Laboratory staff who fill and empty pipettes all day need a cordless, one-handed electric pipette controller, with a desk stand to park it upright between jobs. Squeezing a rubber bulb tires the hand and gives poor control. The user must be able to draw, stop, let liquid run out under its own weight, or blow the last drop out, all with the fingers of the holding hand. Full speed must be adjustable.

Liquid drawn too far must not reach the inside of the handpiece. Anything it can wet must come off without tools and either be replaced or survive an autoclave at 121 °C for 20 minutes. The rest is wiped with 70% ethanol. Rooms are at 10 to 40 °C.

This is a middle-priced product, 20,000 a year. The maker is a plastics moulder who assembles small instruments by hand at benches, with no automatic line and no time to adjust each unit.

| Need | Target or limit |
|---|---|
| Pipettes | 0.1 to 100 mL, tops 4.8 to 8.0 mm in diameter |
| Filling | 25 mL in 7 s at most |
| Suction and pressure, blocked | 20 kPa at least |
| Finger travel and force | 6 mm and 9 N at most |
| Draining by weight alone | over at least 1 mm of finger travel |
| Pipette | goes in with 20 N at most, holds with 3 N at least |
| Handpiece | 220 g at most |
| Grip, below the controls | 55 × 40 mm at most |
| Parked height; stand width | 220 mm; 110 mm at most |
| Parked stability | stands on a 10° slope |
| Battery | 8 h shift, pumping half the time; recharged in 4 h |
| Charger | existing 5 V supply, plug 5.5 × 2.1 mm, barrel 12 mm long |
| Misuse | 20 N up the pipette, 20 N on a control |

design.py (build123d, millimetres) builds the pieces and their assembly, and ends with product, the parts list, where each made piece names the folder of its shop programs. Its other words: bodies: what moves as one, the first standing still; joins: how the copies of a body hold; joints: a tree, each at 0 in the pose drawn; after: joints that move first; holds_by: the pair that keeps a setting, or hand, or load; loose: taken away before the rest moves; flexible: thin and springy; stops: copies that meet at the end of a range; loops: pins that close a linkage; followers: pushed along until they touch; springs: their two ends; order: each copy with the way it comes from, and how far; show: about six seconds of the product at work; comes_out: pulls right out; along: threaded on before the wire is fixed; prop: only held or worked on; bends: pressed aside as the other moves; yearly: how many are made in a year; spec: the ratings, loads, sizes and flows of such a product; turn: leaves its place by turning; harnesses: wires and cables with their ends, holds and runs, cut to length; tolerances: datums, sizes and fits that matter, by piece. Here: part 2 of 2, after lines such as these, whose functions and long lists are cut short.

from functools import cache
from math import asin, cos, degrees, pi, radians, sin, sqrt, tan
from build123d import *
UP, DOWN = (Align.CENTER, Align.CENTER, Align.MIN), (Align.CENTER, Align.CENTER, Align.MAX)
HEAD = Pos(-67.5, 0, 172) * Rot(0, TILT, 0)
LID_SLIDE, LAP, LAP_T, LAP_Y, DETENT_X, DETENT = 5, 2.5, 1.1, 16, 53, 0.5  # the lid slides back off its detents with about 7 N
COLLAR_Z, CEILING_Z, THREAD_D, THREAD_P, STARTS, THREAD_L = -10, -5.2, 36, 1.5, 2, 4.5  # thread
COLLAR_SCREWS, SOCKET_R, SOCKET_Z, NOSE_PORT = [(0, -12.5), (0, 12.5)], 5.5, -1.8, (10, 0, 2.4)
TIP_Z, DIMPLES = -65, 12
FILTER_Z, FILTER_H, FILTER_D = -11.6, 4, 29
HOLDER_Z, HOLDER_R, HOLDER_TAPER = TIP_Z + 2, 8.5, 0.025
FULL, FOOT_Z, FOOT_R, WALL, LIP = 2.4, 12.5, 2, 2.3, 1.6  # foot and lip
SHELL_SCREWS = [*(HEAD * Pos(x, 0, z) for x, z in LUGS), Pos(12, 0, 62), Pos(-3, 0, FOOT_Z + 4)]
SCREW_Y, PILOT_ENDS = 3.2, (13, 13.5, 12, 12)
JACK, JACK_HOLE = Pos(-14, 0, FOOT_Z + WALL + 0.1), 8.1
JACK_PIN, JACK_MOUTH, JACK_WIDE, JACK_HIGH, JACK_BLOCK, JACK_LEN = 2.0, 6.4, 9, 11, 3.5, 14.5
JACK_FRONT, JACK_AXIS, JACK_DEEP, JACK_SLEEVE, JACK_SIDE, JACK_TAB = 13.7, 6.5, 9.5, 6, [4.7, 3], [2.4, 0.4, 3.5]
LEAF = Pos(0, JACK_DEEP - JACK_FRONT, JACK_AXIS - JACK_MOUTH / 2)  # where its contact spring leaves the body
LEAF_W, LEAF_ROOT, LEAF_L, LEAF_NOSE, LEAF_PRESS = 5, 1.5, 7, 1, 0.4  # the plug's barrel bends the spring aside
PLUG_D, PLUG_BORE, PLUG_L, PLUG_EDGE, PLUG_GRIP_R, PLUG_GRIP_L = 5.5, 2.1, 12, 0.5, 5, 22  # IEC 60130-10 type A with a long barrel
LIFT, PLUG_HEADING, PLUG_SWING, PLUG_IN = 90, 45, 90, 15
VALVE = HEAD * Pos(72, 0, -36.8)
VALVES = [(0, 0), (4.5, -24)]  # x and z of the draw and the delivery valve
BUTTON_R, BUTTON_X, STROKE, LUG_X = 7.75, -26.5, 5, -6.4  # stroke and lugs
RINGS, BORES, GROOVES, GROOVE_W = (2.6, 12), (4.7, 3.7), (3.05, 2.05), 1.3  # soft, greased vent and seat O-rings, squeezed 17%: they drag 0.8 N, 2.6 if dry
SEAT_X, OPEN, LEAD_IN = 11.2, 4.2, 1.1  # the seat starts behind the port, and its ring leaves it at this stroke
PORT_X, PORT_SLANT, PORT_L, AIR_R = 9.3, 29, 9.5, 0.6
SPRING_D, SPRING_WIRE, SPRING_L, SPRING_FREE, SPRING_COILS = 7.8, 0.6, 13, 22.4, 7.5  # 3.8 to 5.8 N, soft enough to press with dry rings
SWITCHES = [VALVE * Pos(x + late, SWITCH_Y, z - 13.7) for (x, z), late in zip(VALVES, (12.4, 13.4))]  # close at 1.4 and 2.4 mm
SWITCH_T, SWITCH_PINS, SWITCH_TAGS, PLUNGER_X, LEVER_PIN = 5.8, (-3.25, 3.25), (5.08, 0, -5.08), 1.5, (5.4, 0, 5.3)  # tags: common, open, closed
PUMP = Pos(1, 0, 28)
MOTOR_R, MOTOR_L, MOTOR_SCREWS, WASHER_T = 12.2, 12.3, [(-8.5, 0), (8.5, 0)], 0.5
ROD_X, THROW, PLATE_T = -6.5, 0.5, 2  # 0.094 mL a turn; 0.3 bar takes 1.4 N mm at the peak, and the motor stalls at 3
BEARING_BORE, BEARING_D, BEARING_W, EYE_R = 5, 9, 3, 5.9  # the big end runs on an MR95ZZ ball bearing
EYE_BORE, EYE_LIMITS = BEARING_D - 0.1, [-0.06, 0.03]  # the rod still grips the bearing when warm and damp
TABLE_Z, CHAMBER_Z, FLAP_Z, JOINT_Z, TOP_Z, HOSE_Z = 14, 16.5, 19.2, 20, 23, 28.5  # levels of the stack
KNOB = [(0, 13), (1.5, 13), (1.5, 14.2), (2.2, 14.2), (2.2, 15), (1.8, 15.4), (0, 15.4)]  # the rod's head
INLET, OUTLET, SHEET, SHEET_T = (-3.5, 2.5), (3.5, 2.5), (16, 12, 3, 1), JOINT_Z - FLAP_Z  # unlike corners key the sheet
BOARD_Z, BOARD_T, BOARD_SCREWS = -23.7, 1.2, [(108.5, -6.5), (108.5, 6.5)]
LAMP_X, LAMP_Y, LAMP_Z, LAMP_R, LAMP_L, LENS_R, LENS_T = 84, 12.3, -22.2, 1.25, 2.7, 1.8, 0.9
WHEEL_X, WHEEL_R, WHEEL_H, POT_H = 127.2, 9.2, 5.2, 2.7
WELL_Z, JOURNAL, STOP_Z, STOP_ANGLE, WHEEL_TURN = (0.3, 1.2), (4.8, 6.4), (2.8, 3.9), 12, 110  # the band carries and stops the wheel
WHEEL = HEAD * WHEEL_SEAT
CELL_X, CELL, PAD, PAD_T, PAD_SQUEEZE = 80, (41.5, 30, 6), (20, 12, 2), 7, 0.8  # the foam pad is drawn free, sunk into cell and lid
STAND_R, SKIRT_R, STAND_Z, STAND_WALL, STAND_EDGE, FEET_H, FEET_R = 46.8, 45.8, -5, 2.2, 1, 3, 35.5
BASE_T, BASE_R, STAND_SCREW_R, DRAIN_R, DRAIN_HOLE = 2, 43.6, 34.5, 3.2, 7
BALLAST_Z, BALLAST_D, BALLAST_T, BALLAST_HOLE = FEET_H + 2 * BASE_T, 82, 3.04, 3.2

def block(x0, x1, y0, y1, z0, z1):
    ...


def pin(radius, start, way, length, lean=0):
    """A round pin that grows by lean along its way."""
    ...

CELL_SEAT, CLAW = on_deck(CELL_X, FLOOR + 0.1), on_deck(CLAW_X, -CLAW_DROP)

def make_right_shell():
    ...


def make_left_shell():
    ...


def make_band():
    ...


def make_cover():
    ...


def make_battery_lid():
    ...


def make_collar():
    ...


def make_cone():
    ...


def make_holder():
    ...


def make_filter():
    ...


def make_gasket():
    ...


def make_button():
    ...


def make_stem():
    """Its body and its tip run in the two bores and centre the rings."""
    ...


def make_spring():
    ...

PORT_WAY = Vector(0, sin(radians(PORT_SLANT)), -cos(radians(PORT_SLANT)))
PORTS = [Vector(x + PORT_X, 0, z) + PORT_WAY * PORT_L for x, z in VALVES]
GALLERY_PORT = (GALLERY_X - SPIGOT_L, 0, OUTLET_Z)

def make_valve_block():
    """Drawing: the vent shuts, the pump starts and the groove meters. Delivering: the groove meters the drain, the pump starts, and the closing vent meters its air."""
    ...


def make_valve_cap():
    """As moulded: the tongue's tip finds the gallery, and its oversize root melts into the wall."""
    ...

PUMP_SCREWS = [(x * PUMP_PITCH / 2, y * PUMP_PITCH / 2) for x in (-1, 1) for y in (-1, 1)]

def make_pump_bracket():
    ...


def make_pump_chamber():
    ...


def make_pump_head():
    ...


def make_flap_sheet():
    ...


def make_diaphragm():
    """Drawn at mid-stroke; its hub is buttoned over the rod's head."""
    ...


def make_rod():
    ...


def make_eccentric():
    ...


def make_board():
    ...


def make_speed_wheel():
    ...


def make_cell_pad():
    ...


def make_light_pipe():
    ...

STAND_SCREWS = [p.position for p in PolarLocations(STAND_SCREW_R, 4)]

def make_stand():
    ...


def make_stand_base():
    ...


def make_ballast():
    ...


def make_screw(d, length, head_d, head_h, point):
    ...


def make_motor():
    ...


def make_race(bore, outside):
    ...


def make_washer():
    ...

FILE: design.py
def make_switch():
    with BuildPart() as case:
        add([block(-6.4, 6.4, -SWITCH_T / 2, SWITCH_T / 2, -1.5, 5), *(block(x - 0.25, x + 0.25, -0.6, 0.6, -5, 0) for x in SWITCH_TAGS)])
        add([block(PLUNGER_X - 1.25, PLUNGER_X + 1.25, -0.85, 0.85, 2.2, 5), Pos(LEVER_PIN) * pin(0.65, (0, -1.7, 0), (0, 1, 0), 3.4)], mode=Mode.SUBTRACT)
        add([pin(1, (x, -3, 0), (0, 1, 0), 6) for x in SWITCH_PINS], mode=Mode.SUBTRACT)
    return case.part


def make_lever():
    with BuildPart() as lever:
        add([Pos(LEVER_PIN) * Rot(0, 12.5, 0) * s for s in (pin(0.6, (0, -1.6, 0), (0, 1, 0), 3.2), block(-10.8, 0, -1.6, 1.6, -0.15, 0.15))])
        add(pin(0.8, (PLUNGER_X, 0, 4), (0, 0, 1), 2.06))
    return lever.part


def make_potentiometer():
    with BuildPart() as pot:
        Box(6.3, 6.3, POT_H, align=UP)
        add(pin(2.03, (0, 0, 0.4), (0, 0, 1), POT_H), mode=Mode.SUBTRACT)
    return pot.part


def make_rotor():
    with BuildPart() as rotor:
        with BuildSketch(Plane.XY.offset(0.4)):
            Circle(2)
            RegularPolygon(1, 6, major_radius=False, mode=Mode.SUBTRACT)
        extrude(amount=POT_H - 0.2)
    return rotor.part


def make_cell():
    long, wide, thick = CELL
    with BuildPart() as cell:
        Box(long - 4, wide, thick, align=UP)
        fillet(cell.edges().filter_by(Axis.X), 2.4)
        add(block(long / 2 - 2, long / 2 + 2, 0.75 - wide / 2, wide / 2 - 0.75, 0.8, thick - 0.8))  # protection board
    return cell.part


def make_jack_body():
    back = JACK_LEN - JACK_FRONT
    with BuildPart() as body:
        with Locations((0, JACK_BLOCK / 2 - JACK_FRONT, JACK_HIGH / 2)):
            Box(JACK_WIDE, JACK_BLOCK, JACK_HIGH)
        with Locations((0, back, JACK_AXIS / 2)):
            Box(JACK_WIDE, JACK_LEN - 1, JACK_AXIS, align=(Align.CENTER, Align.MAX, Align.CENTER))
        with Locations(Location((0, back, JACK_AXIS), (90, 0, 0))):
            Cylinder(0.9 * (JACK_HIGH - JACK_AXIS), JACK_LEN - 1, align=(Align.CENTER, Align.CENTER, Align.MIN))  # round back
        with Locations(Location((0, -JACK_FRONT, JACK_AXIS), (90, 0, 0))):
            Cylinder(JACK_MOUTH / 2, JACK_DEEP, align=(Align.CENTER, Align.CENTER, Align.MAX), mode=Mode.SUBTRACT)
        side, ahead = JACK_SIDE
        with Locations((side, -ahead, 0)):
            Box(2 * JACK_TAB[1], JACK_TAB[0], 2 * JACK_TAB[2], mode=Mode.SUBTRACT)  # room for the switch's terminal
        room = block(-LEAF_W / 2 - 0.2, LEAF_W / 2 + 0.2, -LEAF_L - LEAF_NOSE - 0.2, 0, -1.2, 2)
        add([LEAF * room, LEAF * make_contact_spring()], mode=Mode.SUBTRACT)
    return body.part


def make_jack_metal():
    wide, thick, long = JACK_TAB
    side, ahead = JACK_SIDE
    with BuildPart() as metal:
        with Locations(Location((0, JACK_DEEP - JACK_FRONT, JACK_AXIS), (90, 0, 0))):
            Cylinder(JACK_PIN / 2, JACK_DEEP - 1, align=(Align.CENTER, Align.CENTER, Align.MIN))
            fillet(metal.edges().group_by(Axis.Y)[0], 0.3 * JACK_PIN)
        with Locations((0, 0, -long / 2), (0, -JACK_SLEEVE, -long / 2)):
            Box(wide, thick, long)
        with Locations((side, -ahead, 0)):
            Box(thick, wide, 2 * long)
    return metal.part


def make_contact_spring():
    face = [(LEAF_ROOT, 0), (0, 0), (-LEAF_L, (JACK_MOUTH - PLUG_D) / 2 + LEAF_PRESS), (-LEAF_L - LEAF_NOSE, 0)]
    with BuildPart() as leaf:
        with BuildSketch(Plane.YZ):
            Polygon(*face, *[(y, z - JACK_TAB[1]) for y, z in face[::-1]], align=None)
        extrude(amount=LEAF_W / 2, both=True)
    return leaf.part


def make_plug_barrel():
    with BuildPart() as barrel:
        Cylinder(PLUG_D / 2, PLUG_L, align=DOWN)
        fillet(barrel.edges().sort_by(Axis.Z)[-1], PLUG_EDGE)
        CounterSinkHole(PLUG_BORE / 2, PLUG_BORE / 2 + PLUG_EDGE, JACK_DEEP)
    return barrel.part


def make_charger_plug():
    with BuildPart() as plug:
        with Locations((0, 0, -PLUG_L)):
            Cylinder(PLUG_GRIP_R, PLUG_GRIP_L, align=DOWN)
        fillet(plug.edges().filter_by(GeomType.CIRCLE), PLUG_EDGE)
    return plug.part


STACK, ALONG_X = PUMP * Pos(ROD_X, 0, 0), Rot(0, 90, 0)
ROD = STACK * Pos(0, THROW, 0) * Rot(degrees(asin(THROW / KNOB[-1][1])), 0, 0)
JACK_PINS = JACK * Pos(0, JACK_AXIS, JACK_FRONT) * Rot(90, 0, 0)
PLUG_PIVOT = Pos(JACK.position.X, 0, PLUG_GRIP_R) * Rot(0, 0, PLUG_HEADING)
PLUG = PLUG_PIVOT * Rot(0, PLUG_SWING, 0) * Pos(0, 0, JACK.position.Z + JACK_DEEP + LIFT - PLUG_IN - PLUG_GRIP_R)
BARRELS = [VALVE * Pos(x, 0, z) for x, z in VALVES]

if __name__ == "__main__":
    short_screw, screw, long_screw = (make_screw(2.2, length, 4.2, 1.8, 1.8) for length in (6.5, 9.5, 13))
    button, stem, spring, switch, lever, washer = make_button(), make_stem(), make_spring(), make_switch(), make_lever(), make_washer()
    motor_screw, vent_ring, seat_ring, foot = make_screw(2, 5, 4, 1.6, 0.3), Torus(2, 0.5), Torus(1.5, 0.5), Cone(4.2, 5, FEET_H, align=DOWN)
    assembly = Compound(children=[
        Location() * make_stand(),  # Stand-1
        Pos(0, 0, FEET_H) * make_stand_base(),  # Stand base-1
        Pos(0, 0, BALLAST_Z) * make_ballast(),  # Ballast-1
        *[Pos(p + (0, 0, FEET_H + BASE_T)) * Rot(180, 0, 0) * long_screw for p in STAND_SCREWS],  # Stand screw
        *[Pos(0, 0, FEET_H) * place * foot for place in PolarLocations(FEET_R, 4, 45)],  # Foot
        Location() * make_left_shell(),  # Left shell-1
        Location() * make_right_shell(),  # Right shell-1
        *[place * Pos(0, SCREW_Y, 0) * Rot(-90, 0, 0) * screw for place in SHELL_SCREWS],  # Shell screw
        HEAD * Pos(LAMP_X, LAMP_Y, LAMP_Z) * Rot(-90, 0, 0) * make_light_pipe(),  # Light pipe-1
        HEAD * make_band(),  # Band-1
        HEAD * make_cover(),  # Cover-1
        HEAD * make_battery_lid(),  # Battery lid-1
        HEAD * make_collar(),  # Collar-1
        *[HEAD * Pos(x, y, CEILING_Z) * Rot(180, 0, 0) * screw for x, y in COLLAR_SCREWS],  # Collar screw
        HEAD * make_gasket(),  # Filter gasket-1
        HEAD * Pos(0, 0, FILTER_Z) * make_filter(),  # Filter-1
        HEAD * make_holder(),  # Pipette holder-1
        HEAD * make_cone(),  # Nose cone-1
        VALVE * make_valve_block(),  # Valve block-1
        VALVE * make_valve_cap(),  # Valve cap-1
        *[place * button for place in BARRELS],  # Button
        *[place * ALONG_X * stem for place in BARRELS],  # Valve stem
        *[place * ALONG_X * Pos(0, 0, RINGS[0]) * vent_ring for place in BARRELS],  # Vent O-ring
        *[place * ALONG_X * Pos(0, 0, RINGS[1]) * seat_ring for place in BARRELS],  # Seat O-ring
        *[place * ALONG_X * Pos(0, 0, -SPRING_L) * spring for place in BARRELS],  # Spring
        *[place * switch for place in SWITCHES],  # Switch
        *[place * lever for place in SWITCHES],  # Switch lever
        PUMP * make_motor(),  # Motor-1
        PUMP * pin(1, (2.1, 0, 0), (-1, 0, 0), 10.1),  # Motor shaft-1
        *[PUMP * Pos(-PLATE_T, *p) * Rot(0, -90, 0) * washer for p in MOTOR_SCREWS],  # Spring washer
        *[PUMP * Pos(-PLATE_T - WASHER_T, *p) * Rot(0, -90, 0) * motor_screw for p in MOTOR_SCREWS],  # Motor screw
        STACK * make_pump_bracket(),  # Pump bracket-1
        STACK * make_eccentric(),  # Eccentric-1
        ROD * ALONG_X * make_race(BEARING_BORE, 6.1),  # Bearing inner ring-1
        ROD * ALONG_X * make_race(6.14, BEARING_D),  # Bearing outer ring-1
        ROD * make_rod(),  # Rod-1
        STACK * make_diaphragm(),  # Diaphragm-1
        STACK * make_pump_chamber(),  # Pump chamber-1
        STACK * make_flap_sheet(),  # Flap sheet-1
        STACK * make_pump_head(),  # Pump head-1
        *[STACK * Pos(*p, TOP_Z) * long_screw for p in PUMP_SCREWS],  # Pump screw
        HEAD * Pos(0, 0, BOARD_Z) * make_board(),  # Board-1
        *[HEAD * Pos(*p, BOARD_Z) * Rot(180, 0, 0) * short_screw for p in BOARD_SCREWS],  # Board screw
        WHEEL * make_potentiometer(),  # Potentiometer-1
        WHEEL * make_rotor(),  # Potentiometer rotor-1
        WHEEL * make_speed_wheel(),  # Speed wheel-1
        HEAD * CELL_SEAT * make_cell(),  # Cell-1
        HEAD * CELL_SEAT * Pos(-3, 0, CELL[2] - PAD_SQUEEZE) * make_cell_pad(),  # Cell pad-1
        JACK_PINS * make_jack_body(),  # Charging socket-1
        JACK_PINS * make_jack_metal(),  # Socket contacts-1
        JACK_PINS * LEAF * make_contact_spring(),  # Contact spring-1
        PLUG * make_charger_plug(),  # Charger plug-1
        PLUG * make_plug_barrel(),  # Plug barrel-1
    ])


def at(place, *point):
    return [round(v, 3) for v in (place * Pos(*point)).position]


def way(place, *vector):
    return [round(v, 5) for v in (place * Pos(*vector)).position - place.position]


def copies(name, count):
    return [f"{name}-{k + 1}" for k in range(count)]


def made(material, finish, *names, **more):
    return {n: {"folder": n.lower().replace(" ", "_"), "material": material, "finish": finish, **more} for n in names}


def put(names, origin, travel=30):
    return {"put": [names] if isinstance(names, str) else names, "from": origin, "travel": travel}


def tags(copy, place, first, second, out):
    """Two tags of a bought unit, soldered as it is fitted."""
    middle = [(a + b) / 2 for a, b in zip(first, second)]
    return {"on": copy, "after": copy, "by": "solder", "at": at(place, *middle), "out": way(place, *out), "pins": {"1": at(place, *first), "2": at(place, *second)}}


def hose(name, start, end, *lead, **later):
    # Laid from tip to tip; each hose is cut 10 mm longer and pushed over its two barbs
    ends = {key: {"on": copy, "by": "fitting", "at": at(place, *tip), "out": way(place, *out)} for key, (copy, place, tip, out) in zip("ab", (start, end))}
    ends["b"].update(later)
    return {"name": name, "after": "@valves", "ends": ends, "runs": [["a", *lead, "b"]], "cables": [{"kind": "silicone hose 4x2.5", "d": 4, "from": "a", "to": "b"}]}


WHITE, BLUE, BLACK = "#f4f4f2 plastic", "#78bbe8 plastic", "black plastic"
TOP, NOSE, BACK, FRONT = way(HEAD, 0, 0, 1), way(HEAD, 0, 0, -1), way(HEAD, 1, 0, 0), way(HEAD, -1, 0, 0)
X, Y, Z, AHEAD, BELOW = [1, 0, 0], [0, 1, 0], [0, 0, 1], [-1, 0, 0], [0, 0, -1]
CONE_THREAD = {"male": True, "d": THREAD_D, "pitch": THREAD_P, "starts": STARTS, "from": [0, 0, COLLAR_Z], "to": [0, 0, COLLAR_Z + THREAD_L]}
COLLAR_THREAD = {**CONE_THREAD, "male": False, "to": [0, 0, CEILING_Z]}
MOTOR = "flat brushed DC motor 24.4 x 12.3, 3.7 V 0.3 W, 4300 rpm"
SWITCH = "subminiature microswitch with lever, 13 x 6, 1 A, PCB, 0.25 N"
POT = "rotary potentiometer ACP CA6 VSMD, hexagon rotor, long life, 100k, 10 N mm"
BEARING = "miniature ball bearing MR95ZZ, 5 x 9 x 3, clearance MC4"  # both rings are pressed
SOCKET = "DC barrel socket 5.5 x 2.1, for boards, 24 V 2.5 A"
CHARGER = "DC barrel plug 5.5 x 2.1 x 12"
UNSCREWED = -360 * THREAD_L / THREAD_P / STARTS

product = {
    "name": "Cordless pipette controller with desk stand",
    "yearly": 20000,
    "pieces": {
        **made("ABS", WHITE, "Stand", "Stand base", "Left shell", "Right shell", "Cover", "Battery lid"),
        **made("ABS", BLUE, "Band", "Speed wheel"),
        **made("PP", WHITE, "Collar", threads=[COLLAR_THREAD]),
        **made("PP", BLUE, "Nose cone", threads=[CONE_THREAD]),
        **made("PP", BLUE, "Button"),
        **made("silicone", "#e4e8ea rubber", "Pipette holder", "Filter gasket", "Diaphragm", "Flap sheet"),
        **made("acetal (POM)", WHITE, "Valve block", "Valve cap", "Rod"),
        **made("brass C360", "brass", "Eccentric"),
        **made("ABS", BLACK, "Pump bracket", "Pump chamber"),
        **made("PBT-GF30", BLACK, "Pump head"),
        **made("PC", "clear", "Light pipe"),
        **made("stainless steel 303", "stainless steel", "Valve stem"),
        **made("stainless steel 304", "stainless steel", "Spring"),
        **made("steel DC01", "zinc steel", "Ballast"),
        **made("foam", "black foam", "Cell pad"),
        **made("FR4", "green", "Board"),
        **{n: {"bought": "TAPPING 2.2x9.5"} for n in ("Shell screw", "Collar screw")},
        **{n: {"bought": "TAPPING 2.2x13"} for n in ("Stand screw", "Pump screw")},
        "Board screw": {"bought": "TAPPING 2.2x6.5"},
        "Motor screw": {"bought": "ISO7045 M2x5"},
        "Bearing inner ring": {"bought": BEARING, "material": "bearing steel 100Cr6", "finish": "steel", "grams": 0.2},
        "Bearing outer ring": {"bought": BEARING, "material": "bearing steel 100Cr6", "finish": "steel", "grams": 0.4},
        "Spring washer": {"bought": "DIN137 M2"},
        "Foot": {"bought": "FOOT 10x3"},
        "Vent O-ring": {"bought": "ORING 3x1", "material": "rubber NBR, 50 Shore A"},
        "Seat O-ring": {"bought": "ORING 2x1", "material": "rubber NBR, 50 Shore A"},
        "Filter": {"bought": "disc filter 25 mm, hydrophobic PTFE 0.45 um, two male Luer spigots", "material": "PP", "finish": WHITE, "grams": 2.5},
        "Motor": {"bought": MOTOR, "material": "steel", "finish": "zinc steel", "grams": 21.6,
                  "threads": [{"male": False, "d": 2, "pitch": 0.4, "from": [0, *p], "to": [3, *p]} for p in MOTOR_SCREWS]},
        "Motor shaft": {"bought": MOTOR, "material": "steel", "finish": "steel", "grams": 0.24},
        "Switch": {"bought": SWITCH, "material": "pbt", "finish": BLACK, "grams": 0.5},
        "Switch lever": {"bought": SWITCH, "material": "stainless steel 301", "finish": "stainless steel", "grams": 0.1},
        "Potentiometer": {"bought": POT, "material": "pbt", "finish": BLACK, "grams": 0.2},
        "Potentiometer rotor": {"bought": POT, "material": "pom", "finish": WHITE, "grams": 0.04},
        "Cell": {"bought": "lithium pouch cell 603040, 3.7 V, 0.7 Ah, 6 x 30 x 41.5, with protection board and 10k thermistor",
                 "material": "cell in aluminium foil", "finish": "aluminium", "grams": 15.2},
        "Charging socket": {"bought": SOCKET, "material": "pbt", "finish": BLACK, "grams": 1.23},
        "Socket contacts": {"bought": SOCKET, "material": "brass, nickel-plated", "finish": "nickel", "grams": 0.42},
        "Contact spring": {"bought": SOCKET, "material": "phosphor bronze", "finish": "nickel", "grams": 0.18, "flexible": True},
        "Charger plug": {"bought": CHARGER, "material": "PVC", "finish": BLACK, "grams": 2.5, "prop": True},
        "Plug barrel": {"bought": CHARGER, "material": "brass, nickel-plated", "finish": "nickel", "grams": 1.5, "prop": True},
    },
    "tolerances": {"Rod": {"features": [{"at": [0, 0, 0], "d": EYE_BORE, "size": EYE_LIMITS}]},
                   "Flap sheet": {"datums": [[0, 0, FLAP_Z]], "features": [{"at": [0, 0, JOINT_Z], "place": 0.07}]}},

    "bodies": {
        "stand": ["Stand-1", "Stand base-1", "Ballast-1", *copies("Stand screw", 4), *copies("Foot", 4)],
        "handpiece": ["Left shell-1", "Right shell-1", "Light pipe-1", "Band-1", "Cover-1", "Battery lid-1", "Collar-1", "Filter gasket-1", "Valve block-1",
                      "Valve cap-1", "Motor-1", "Pump bracket-1", "Diaphragm-1", "Pump chamber-1", "Flap sheet-1", "Pump head-1", "Board-1", "Potentiometer-1",
                      "Cell-1", "Cell pad-1", "Charging socket-1", "Socket contacts-1", "Contact spring-1", *copies("Shell screw", 4), *copies("Collar screw", 2), *copies("Spring", 2),
                      *copies("Switch", 2), *copies("Spring washer", 2), *copies("Motor screw", 2), *copies("Pump screw", 4), *copies("Board screw", 2)],
        "nose": ["Nose cone-1", "Pipette holder-1", "Filter-1"],  # the filter may instead stay in the gasket as the cone turns
        "upper button": ["Button-1", "Valve stem-1", "Vent O-ring-1", "Seat O-ring-1"],
        "lower button": ["Button-2", "Valve stem-2", "Vent O-ring-2", "Seat O-ring-2"],
        "upper lever": ["Switch lever-1"],
        "lower lever": ["Switch lever-2"],
        "shaft": ["Motor shaft-1", "Eccentric-1", "Bearing inner ring-1"],
        "rod": ["Rod-1", "Bearing outer ring-1"],
        "wheel": ["Speed wheel-1", "Potentiometer rotor-1"],
        "plug": ["Charger plug-1", "Plug barrel-1"],
    },
    "joins": [
        *[[foot, "Stand base-1", "glue"] for foot in copies("Foot", 4)],
        ["Light pipe-1", "Right shell-1", "glue"], ["Cover-1", "Band-1", "snap"], ["Battery lid-1", "Band-1", "snap"], ["Cell pad-1", "Battery lid-1", "glue"],
        ["Filter gasket-1", "Collar-1", "press"], ["Pipette holder-1", "Nose cone-1", "press"], ["Filter-1", "Pipette holder-1", "press"],
        ["Valve cap-1", "Valve block-1", "weld"], ["Valve stem-1", "Button-1", "press"], ["Valve stem-2", "Button-2", "press"],
        ["Eccentric-1", "Motor shaft-1", "glue"], ["Bearing inner ring-1", "Eccentric-1", "press"], ["Bearing outer ring-1", "Rod-1", "press"],
        ["Potentiometer-1", "Board-1", "solder"],
    ],
    "joints": [
        {"name": "lift", "type": "slide", "on": "stand", "moves": "handpiece", "at": [0, 0, FOOT_Z], "axis": Z, "range": [0, LIFT], "comes_out": True},
        {"name": "cone", "type": "screw", "on": "handpiece", "moves": "nose", "at": at(HEAD, 0, 0, COLLAR_Z), "axis": TOP, "pitch": STARTS * THREAD_P, "starts": STARTS,
         "range": [UNSCREWED, 0], "comes_out": True},
        *[{"name": name, "type": "slide", "on": "handpiece", "moves": body, "at": at(place, 0, 0, 0), "axis": BACK, "range": [0, STROKE]}
          for name, body, place in zip(("draw", "deliver"), ("upper button", "lower button"), BARRELS)],
        *[{"name": f"{which} switch", "type": "hinge", "on": "handpiece", "moves": f"{which} lever", "at": at(place, *LEVER_PIN), "axis": [0, -1, 0], "range": [0, 10.5]}
          for which, place in zip(("upper", "lower"), SWITCHES)],
        {"name": "motor", "type": "hinge", "on": "handpiece", "moves": "shaft", "at": at(PUMP, 0, 0, 0), "axis": X},
        {"name": "big end", "type": "hinge", "on": "shaft", "moves": "rod", "at": at(STACK, 0, THROW, 0), "axis": X},
        {"name": "speed", "type": "hinge", "on": "handpiece", "moves": "wheel", "at": at(WHEEL, 0, 0, 1), "axis": TOP, "range": [-WHEEL_TURN, WHEEL_TURN],
         "holds_by": ["Potentiometer-1", "Potentiometer rotor-1"]},
        {"name": "plug", "type": "turn-slide", "on": "stand", "moves": "plug", "at": at(PLUG_PIVOT, 0, 0, 0), "axis": Z, "about": way(PLUG_PIVOT, 0, -1, 0),
         "range": {"slide": [0, PLUG_IN], "turn": [0, 2 * PLUG_SWING]}, "after": {"lift": LIFT, "plug.turn": PLUG_SWING}, "loose": True},
    ],
    "stops": [
        {"joint": "lift", "at": 0, "between": ["Left shell-1", "Stand-1"]},
        {"joint": "cone", "at": 0, "between": ["Nose cone-1", "Collar-1"]},
        {"joint": "plug.slide", "at": PLUG_IN, "between": ["Plug barrel-1", "Charging socket-1"]},
        *[{"joint": "speed", "at": end, "between": ["Speed wheel-1", "Band-1"]} for end in (-WHEEL_TURN, WHEEL_TURN)],
        *[{"joint": name, "at": end, "between": [button, "Left shell-1"]} for name, button in zip(("draw", "deliver"), copies("Button", 2)) for end in (0, STROKE)],
    ],
    "loops": [{"between": ["handpiece", "rod"], "type": "slot", "at": at(ROD, 0, 0, KNOB[-1][1]), "axis": X, "along": Z}],
    "followers": [{"joint": f"{which} switch", "between": [f"Switch lever-{k}", f"Button-{k}"], "toward": -1} for k, which in ((1, "upper"), (2, "lower"))],
    "bends": [["Diaphragm-1", "Rod-1"], ["Contact spring-1", "Plug barrel-1"]],
    "springs": [{"copy": spring, "from": ["handpiece", at(place, 0, 0, 0)], "to": [body, at(place, -SPRING_L, 0, 0)]}
                for spring, body, place in zip(copies("Spring", 2), ("upper button", "lower button"), BARRELS)],
    "harnesses": [
        hose("Suction hose", ("Valve block-1", VALVE, PORTS[0], PORT_WAY), ("Pump head-1", STACK, (*INLET, HOSE_Z), Z), 54, at(VALVE, PORT_X + 1, 8, -24)),
        hose("Pressure hose", ("Valve block-1", VALVE, PORTS[1], PORT_WAY), ("Pump head-1", STACK, (*OUTLET, HOSE_Z), Z), 28.3),
        hose("Nose hose", ("Valve block-1", VALVE, GALLERY_PORT, AHEAD), ("Collar-1", HEAD, NOSE_PORT, X), 90.5,
             at(HEAD, 73, 0, -23), at(HEAD, 56.5, 0, -5.5), at(HEAD, 36, 0, 2), after="@head"),
        {"name": "Grip loom", "after": "Motor-1",
         "ends": {"board": {"board": "Board-1", "ref": "J1", "after": "@head"},
                  **{name: tags(copy, place, *[(x, 0.6, -3.5) for x in SWITCH_TAGS[:2]], Y)
                     for name, copy, place in zip(("upper", "lower"), copies("Switch", 2), SWITCHES)},
                  "motor": tags("Motor-1", PUMP, *[(MOTOR_L + 1.5, y, 1.2) for y in (-8, 8)], Z),
                  "socket": tags("Socket contacts-1", JACK, *[(-1.2, JACK_AXIS + 1.2, z) for z in (JACK_FRONT, JACK_FRONT - JACK_SLEEVE)], [-0.8, 0, 0.6])},
         "holds": {"top": {"at": at(VALVE, 29.5, 0, -7), "along": NOSE},
                   "middle": {"by": "tape", "on": "Left shell-1", "after": "Switch-2", "at": [17, -5.5, 76], "along": BELOW}},
         "runs": [["board", 14, "top", 30, "middle", 53, [18.5, -2, 60], "motor"],
                  ["top", 27, at(VALVE, 23, 6, -15), at(VALVE, 18, 6, -16.5), "upper"],
                  ["middle", 29, [13, 2, 68], [7, 5, 70], "lower"],
                  ["middle", 80, [6, -7, 64], [-14, -5, 56], [-18.8, 0, 46], [-18.5, 4, 35], "socket"]],
         "wires": [["VIN", "board.1", "socket.1", "AWG28 red", 0.35], ["GND", "board.2", "socket.2", "AWG28 black", 0.35],
                   ["FEED", "board.3", "upper.1", "AWG28 orange", 0.15], ["RUN", "board.4", "upper.2", "AWG28 yellow", 0.15],
                   ["FEED", "upper.1", "lower.1", "AWG28 orange", 0.15], ["RUN", "upper.2", "lower.2", "AWG28 yellow", 0.15],
                   ["RUN", "board.5", "motor.1", "AWG28 white", 0.15], ["MOTOR", "board.6", "motor.2", "AWG28 blue", 0.15]]},
        {"name": "Cell lead", "after": "Cell-1",
         "ends": {"cell": {"on": "Cell-1", "by": "lead", "at": at(HEAD * CELL_SEAT, CELL[0] / 2 + 2, -8, CELL[2] / 2), "out": way(HEAD * CELL_SEAT, *X), "row": Y, "pitch": 1.2},
                  "board": {"board": "Board-1", "ref": "BT1"}},
         "runs": [["cell", 21, "board"]],
         "wires": [["VBAT", "cell.1", "board.1", "AWG28 red", 0.35], ["GND", "cell.2", "board.2", "AWG28 black", 0.35], ["NTC", "cell.3", "board.3", "AWG28 white", 0.01]]},
    ],
    "order": [
        {"put": ["Stand-1"]}, put("Ballast-1", BELOW), put("Stand base-1", BELOW), put(copies("Stand screw", 4), BELOW), put(copies("Foot", 4), BELOW),
        {"group": "handpiece", "steps": [
            {"put": ["Left shell-1"]},
            {"group": "pump", "steps": [
                {"put": ["Pump bracket-1"]},
                {"group": "piston", "steps": [{"put": ["Rod-1"]}, put(["Bearing inner ring-1", "Bearing outer ring-1"], AHEAD), put("Eccentric-1", X), put("Diaphragm-1", Z)]},
                put("@piston", Z), put(["Motor-1", "Motor shaft-1"], X),
                put(copies("Spring washer", 2), BELOW), put(copies("Motor screw", 2), AHEAD),
                put("Pump chamber-1", Z), put("Flap sheet-1", Z), put("Pump head-1", Z), put(copies("Pump screw", 4), Z)]},
            put("@pump", Y, 40), put(["Charging socket-1", "Socket contacts-1", "Contact spring-1"], Y),
            put(["Switch-1", "Switch lever-1"], Y), put(["Switch-2", "Switch lever-2"], Y),
            {"group": "valves", "steps": [
                {"put": ["Valve block-1"]}, put("Valve cap-1", BACK),
                *[step for k in (1, 2) for step in (
                    {"group": f"stem {k}", "steps": [{"put": [f"Valve stem-{k}"]}, put(f"Button-{k}", FRONT), put(f"Vent O-ring-{k}", BACK),
                                                     put(f"Seat O-ring-{k}", BACK), put(f"Spring-{k}", BACK)]},
                    put(f"@stem {k}", FRONT))]]},
            put("@valves", Y),
            {"group": "head", "steps": [
                {"put": ["Band-1"]}, put("Collar-1", NOSE), put(copies("Collar screw", 2), NOSE),
                {"group": "board", "steps": [{"put": ["Board-1"]}, put(["Potentiometer-1", "Potentiometer rotor-1"], TOP)]},
                put("@board", NOSE), put("Speed wheel-1", TOP), put(copies("Board screw", 2), NOSE)]},
            put("@head", Y, 50),
            {"group": "right side", "steps": [{"put": ["Right shell-1"]}, put("Light pipe-1", Y)]},
            put("@right side", Y, 40), put(copies("Shell screw", 4), Y),
            put("Cell-1", TOP), put("Cover-1", TOP),
            {"group": "lid", "steps": [{"put": ["Battery lid-1"]}, put("Cell pad-1", NOSE)]},
            {"put": ["@lid"], "path": [way(HEAD, LID_SLIDE, 0, 0), way(HEAD, 0, 0, 30)]}, put("Filter gasket-1", NOSE),
            {"group": "nose", "steps": [{"put": ["Nose cone-1"]}, put("Pipette holder-1", TOP, 60), put("Filter-1", TOP)]},
            put("@nose", NOSE)]},
        put("@handpiece", Z, 40), put(["Charger plug-1", "Plug barrel-1"], Z),
    ],
    "show": [
        {"move": {"lift": 30}, "seconds": 1}, {"move": {"speed": 110}, "seconds": 0.5},
        {"move": {"draw": STROKE}, "seconds": 0.5}, {"move": {"motor": 1080}, "seconds": 0.8, "steady": True}, {"move": {"draw": 0}, "seconds": 0.4},
        {"move": {"deliver": STROKE}, "seconds": 0.8}, {"move": {"motor": 2160}, "seconds": 0.8, "steady": True}, {"move": {"deliver": 0}, "seconds": 0.4},
        {"move": {"lift": 0}, "seconds": 1},
    ],
    "spec": {
        "size": [154, 92, 194], "volts": 3.7, "watts": 0.3, "run_hours": 8, "range_c": [10, 40],  # hours of intermittent use
        "mates": [["Pipette holder-1", "nose"], ["Filter-1", "luer male"]],
        "wetted": ["Pipette holder-1", "Filter-1", "Nose cone-1"], "meets": ["water", "ethanol", "autoclave"],  # wet only after an overdraw; only the nose is autoclaved
        "loads": [{"on": "Nose cone-1", "newtons": 20, "way": TOP, "at": at(HEAD, 0, 0, TIP_Z)}, {"joint": "draw", "newtons": 20}, {"joint": "deliver", "newtons": 20}],
        "flows": [{"of": "air", "bar": 0.3, "in": at(HEAD, 0, 0, HOLDER_Z + 2), "out": at(STACK, *port, HOSE_Z - 1), "open": {name: STROKE}, "shut": {name: 0}, "bore": 1}
                  for name, port in (("draw", INLET), ("deliver", OUTLET))],
        "acts": [
            {"act": "lift", "joint": "lift", "from": 0, "to": 30, "grip": "Left shell-1", "at": [0, -16, 65], "hold": "Stand-1", "by": ["weight"],
             "curve": [[0, 1.8], [30, 1.8]], "source": "worked"},
            {"act": "push the pipette in", "mate": "serological pipette", "grip": "Nose cone-1", "at": at(HEAD, 0, 0, HOLDER_Z), "hold": "Nose cone-1",
             "by": ["Pipette holder-1"], "curve": [[0, 0], [6, 0.5], [11, 5], [16, 15]], "source": "estimated"},
            {"act": "roll the speed wheel", "joint": "speed", "from": -WHEEL_TURN, "to": WHEEL_TURN, "grip": "Speed wheel-1", "at": at(WHEEL, WHEEL_R, 0, 3), "hold": "Left shell-1",
             "by": [["Potentiometer rotor-1", "Potentiometer-1"]], "curve": [[-WHEEL_TURN, 10], [WHEEL_TURN, 10]], "source": "estimated"},
            *[{"act": act, "joint": joint, "from": 0, "to": curve[-1][0], "grip": f"Button-{k}", "at": at(BARRELS[k - 1], BUTTON_X + 2, 0, 0), "hold": "Left shell-1",
               "by": [f"Spring-{k}", [f"Vent O-ring-{k}", "Valve block-1"], [f"Seat O-ring-{k}", "Valve block-1"]], "curve": curve, "source": "worked"}
              for act, joint, k, curve in (("press to draw", "draw", 1, [[0, 4.6], [1.4, 5.6], [2.7, 5.8], [OPEN, 6.3], [STROKE, 6.3]]),
                                           ("press lightly to drain", "deliver", 2, [[0, 4.6], [2, 5.7]]),
                                           ("press fully to empty", "deliver", 2, [[0, 4.6], [2.4, 6.0], [3.7, 6.2], [OPEN, 6.3], [STROKE, 6.3]]))],
            {"act": "pull the pipette out", "mate": "serological pipette", "grip": "Nose cone-1", "at": at(HEAD, 0, 0, HOLDER_Z), "hold": "Nose cone-1",
             "by": ["Pipette holder-1"], "curve": [[0, 11], [5, 4], [10, 0]], "source": "estimated"},
            {"act": "unscrew the nose cone", "joint": "cone", "from": 0, "to": UNSCREWED, "grip": "Nose cone-1", "at": at(HEAD, 0, -18, -13), "hold": "Left shell-1",
             "by": [["Nose cone-1", "Collar-1"], ["Filter-1", "Filter gasket-1"]], "curve": [[0, 250], [-30, 90], [-100, 20], [UNSCREWED, 10]], "source": "estimated"},
            *[{"act": act, "joint": "plug.slide", "from": curve[0][0], "to": curve[-1][0], "grip": "Charger plug-1", "at": at(PLUG, 0, 0, -PLUG_L - PLUG_GRIP_L / 2), "hold": "Left shell-1",
               "by": [["Plug barrel-1", "Contact spring-1"], ["Plug barrel-1", "Socket contacts-1"]], "curve": curve, "source": "worked"}
              for act, curve in (("plug in the charger", [[0, 0], [7.8, 0], [8.2, 5.1], [8.5, 1.8], [PLUG_IN, 1.8]]),
                                 ("unplug the charger", [[PLUG_IN, 1.8], [8.5, 1.8], [8.2, -1.9], [7.8, 0], [0, 0]]))],
        ],
    },
}
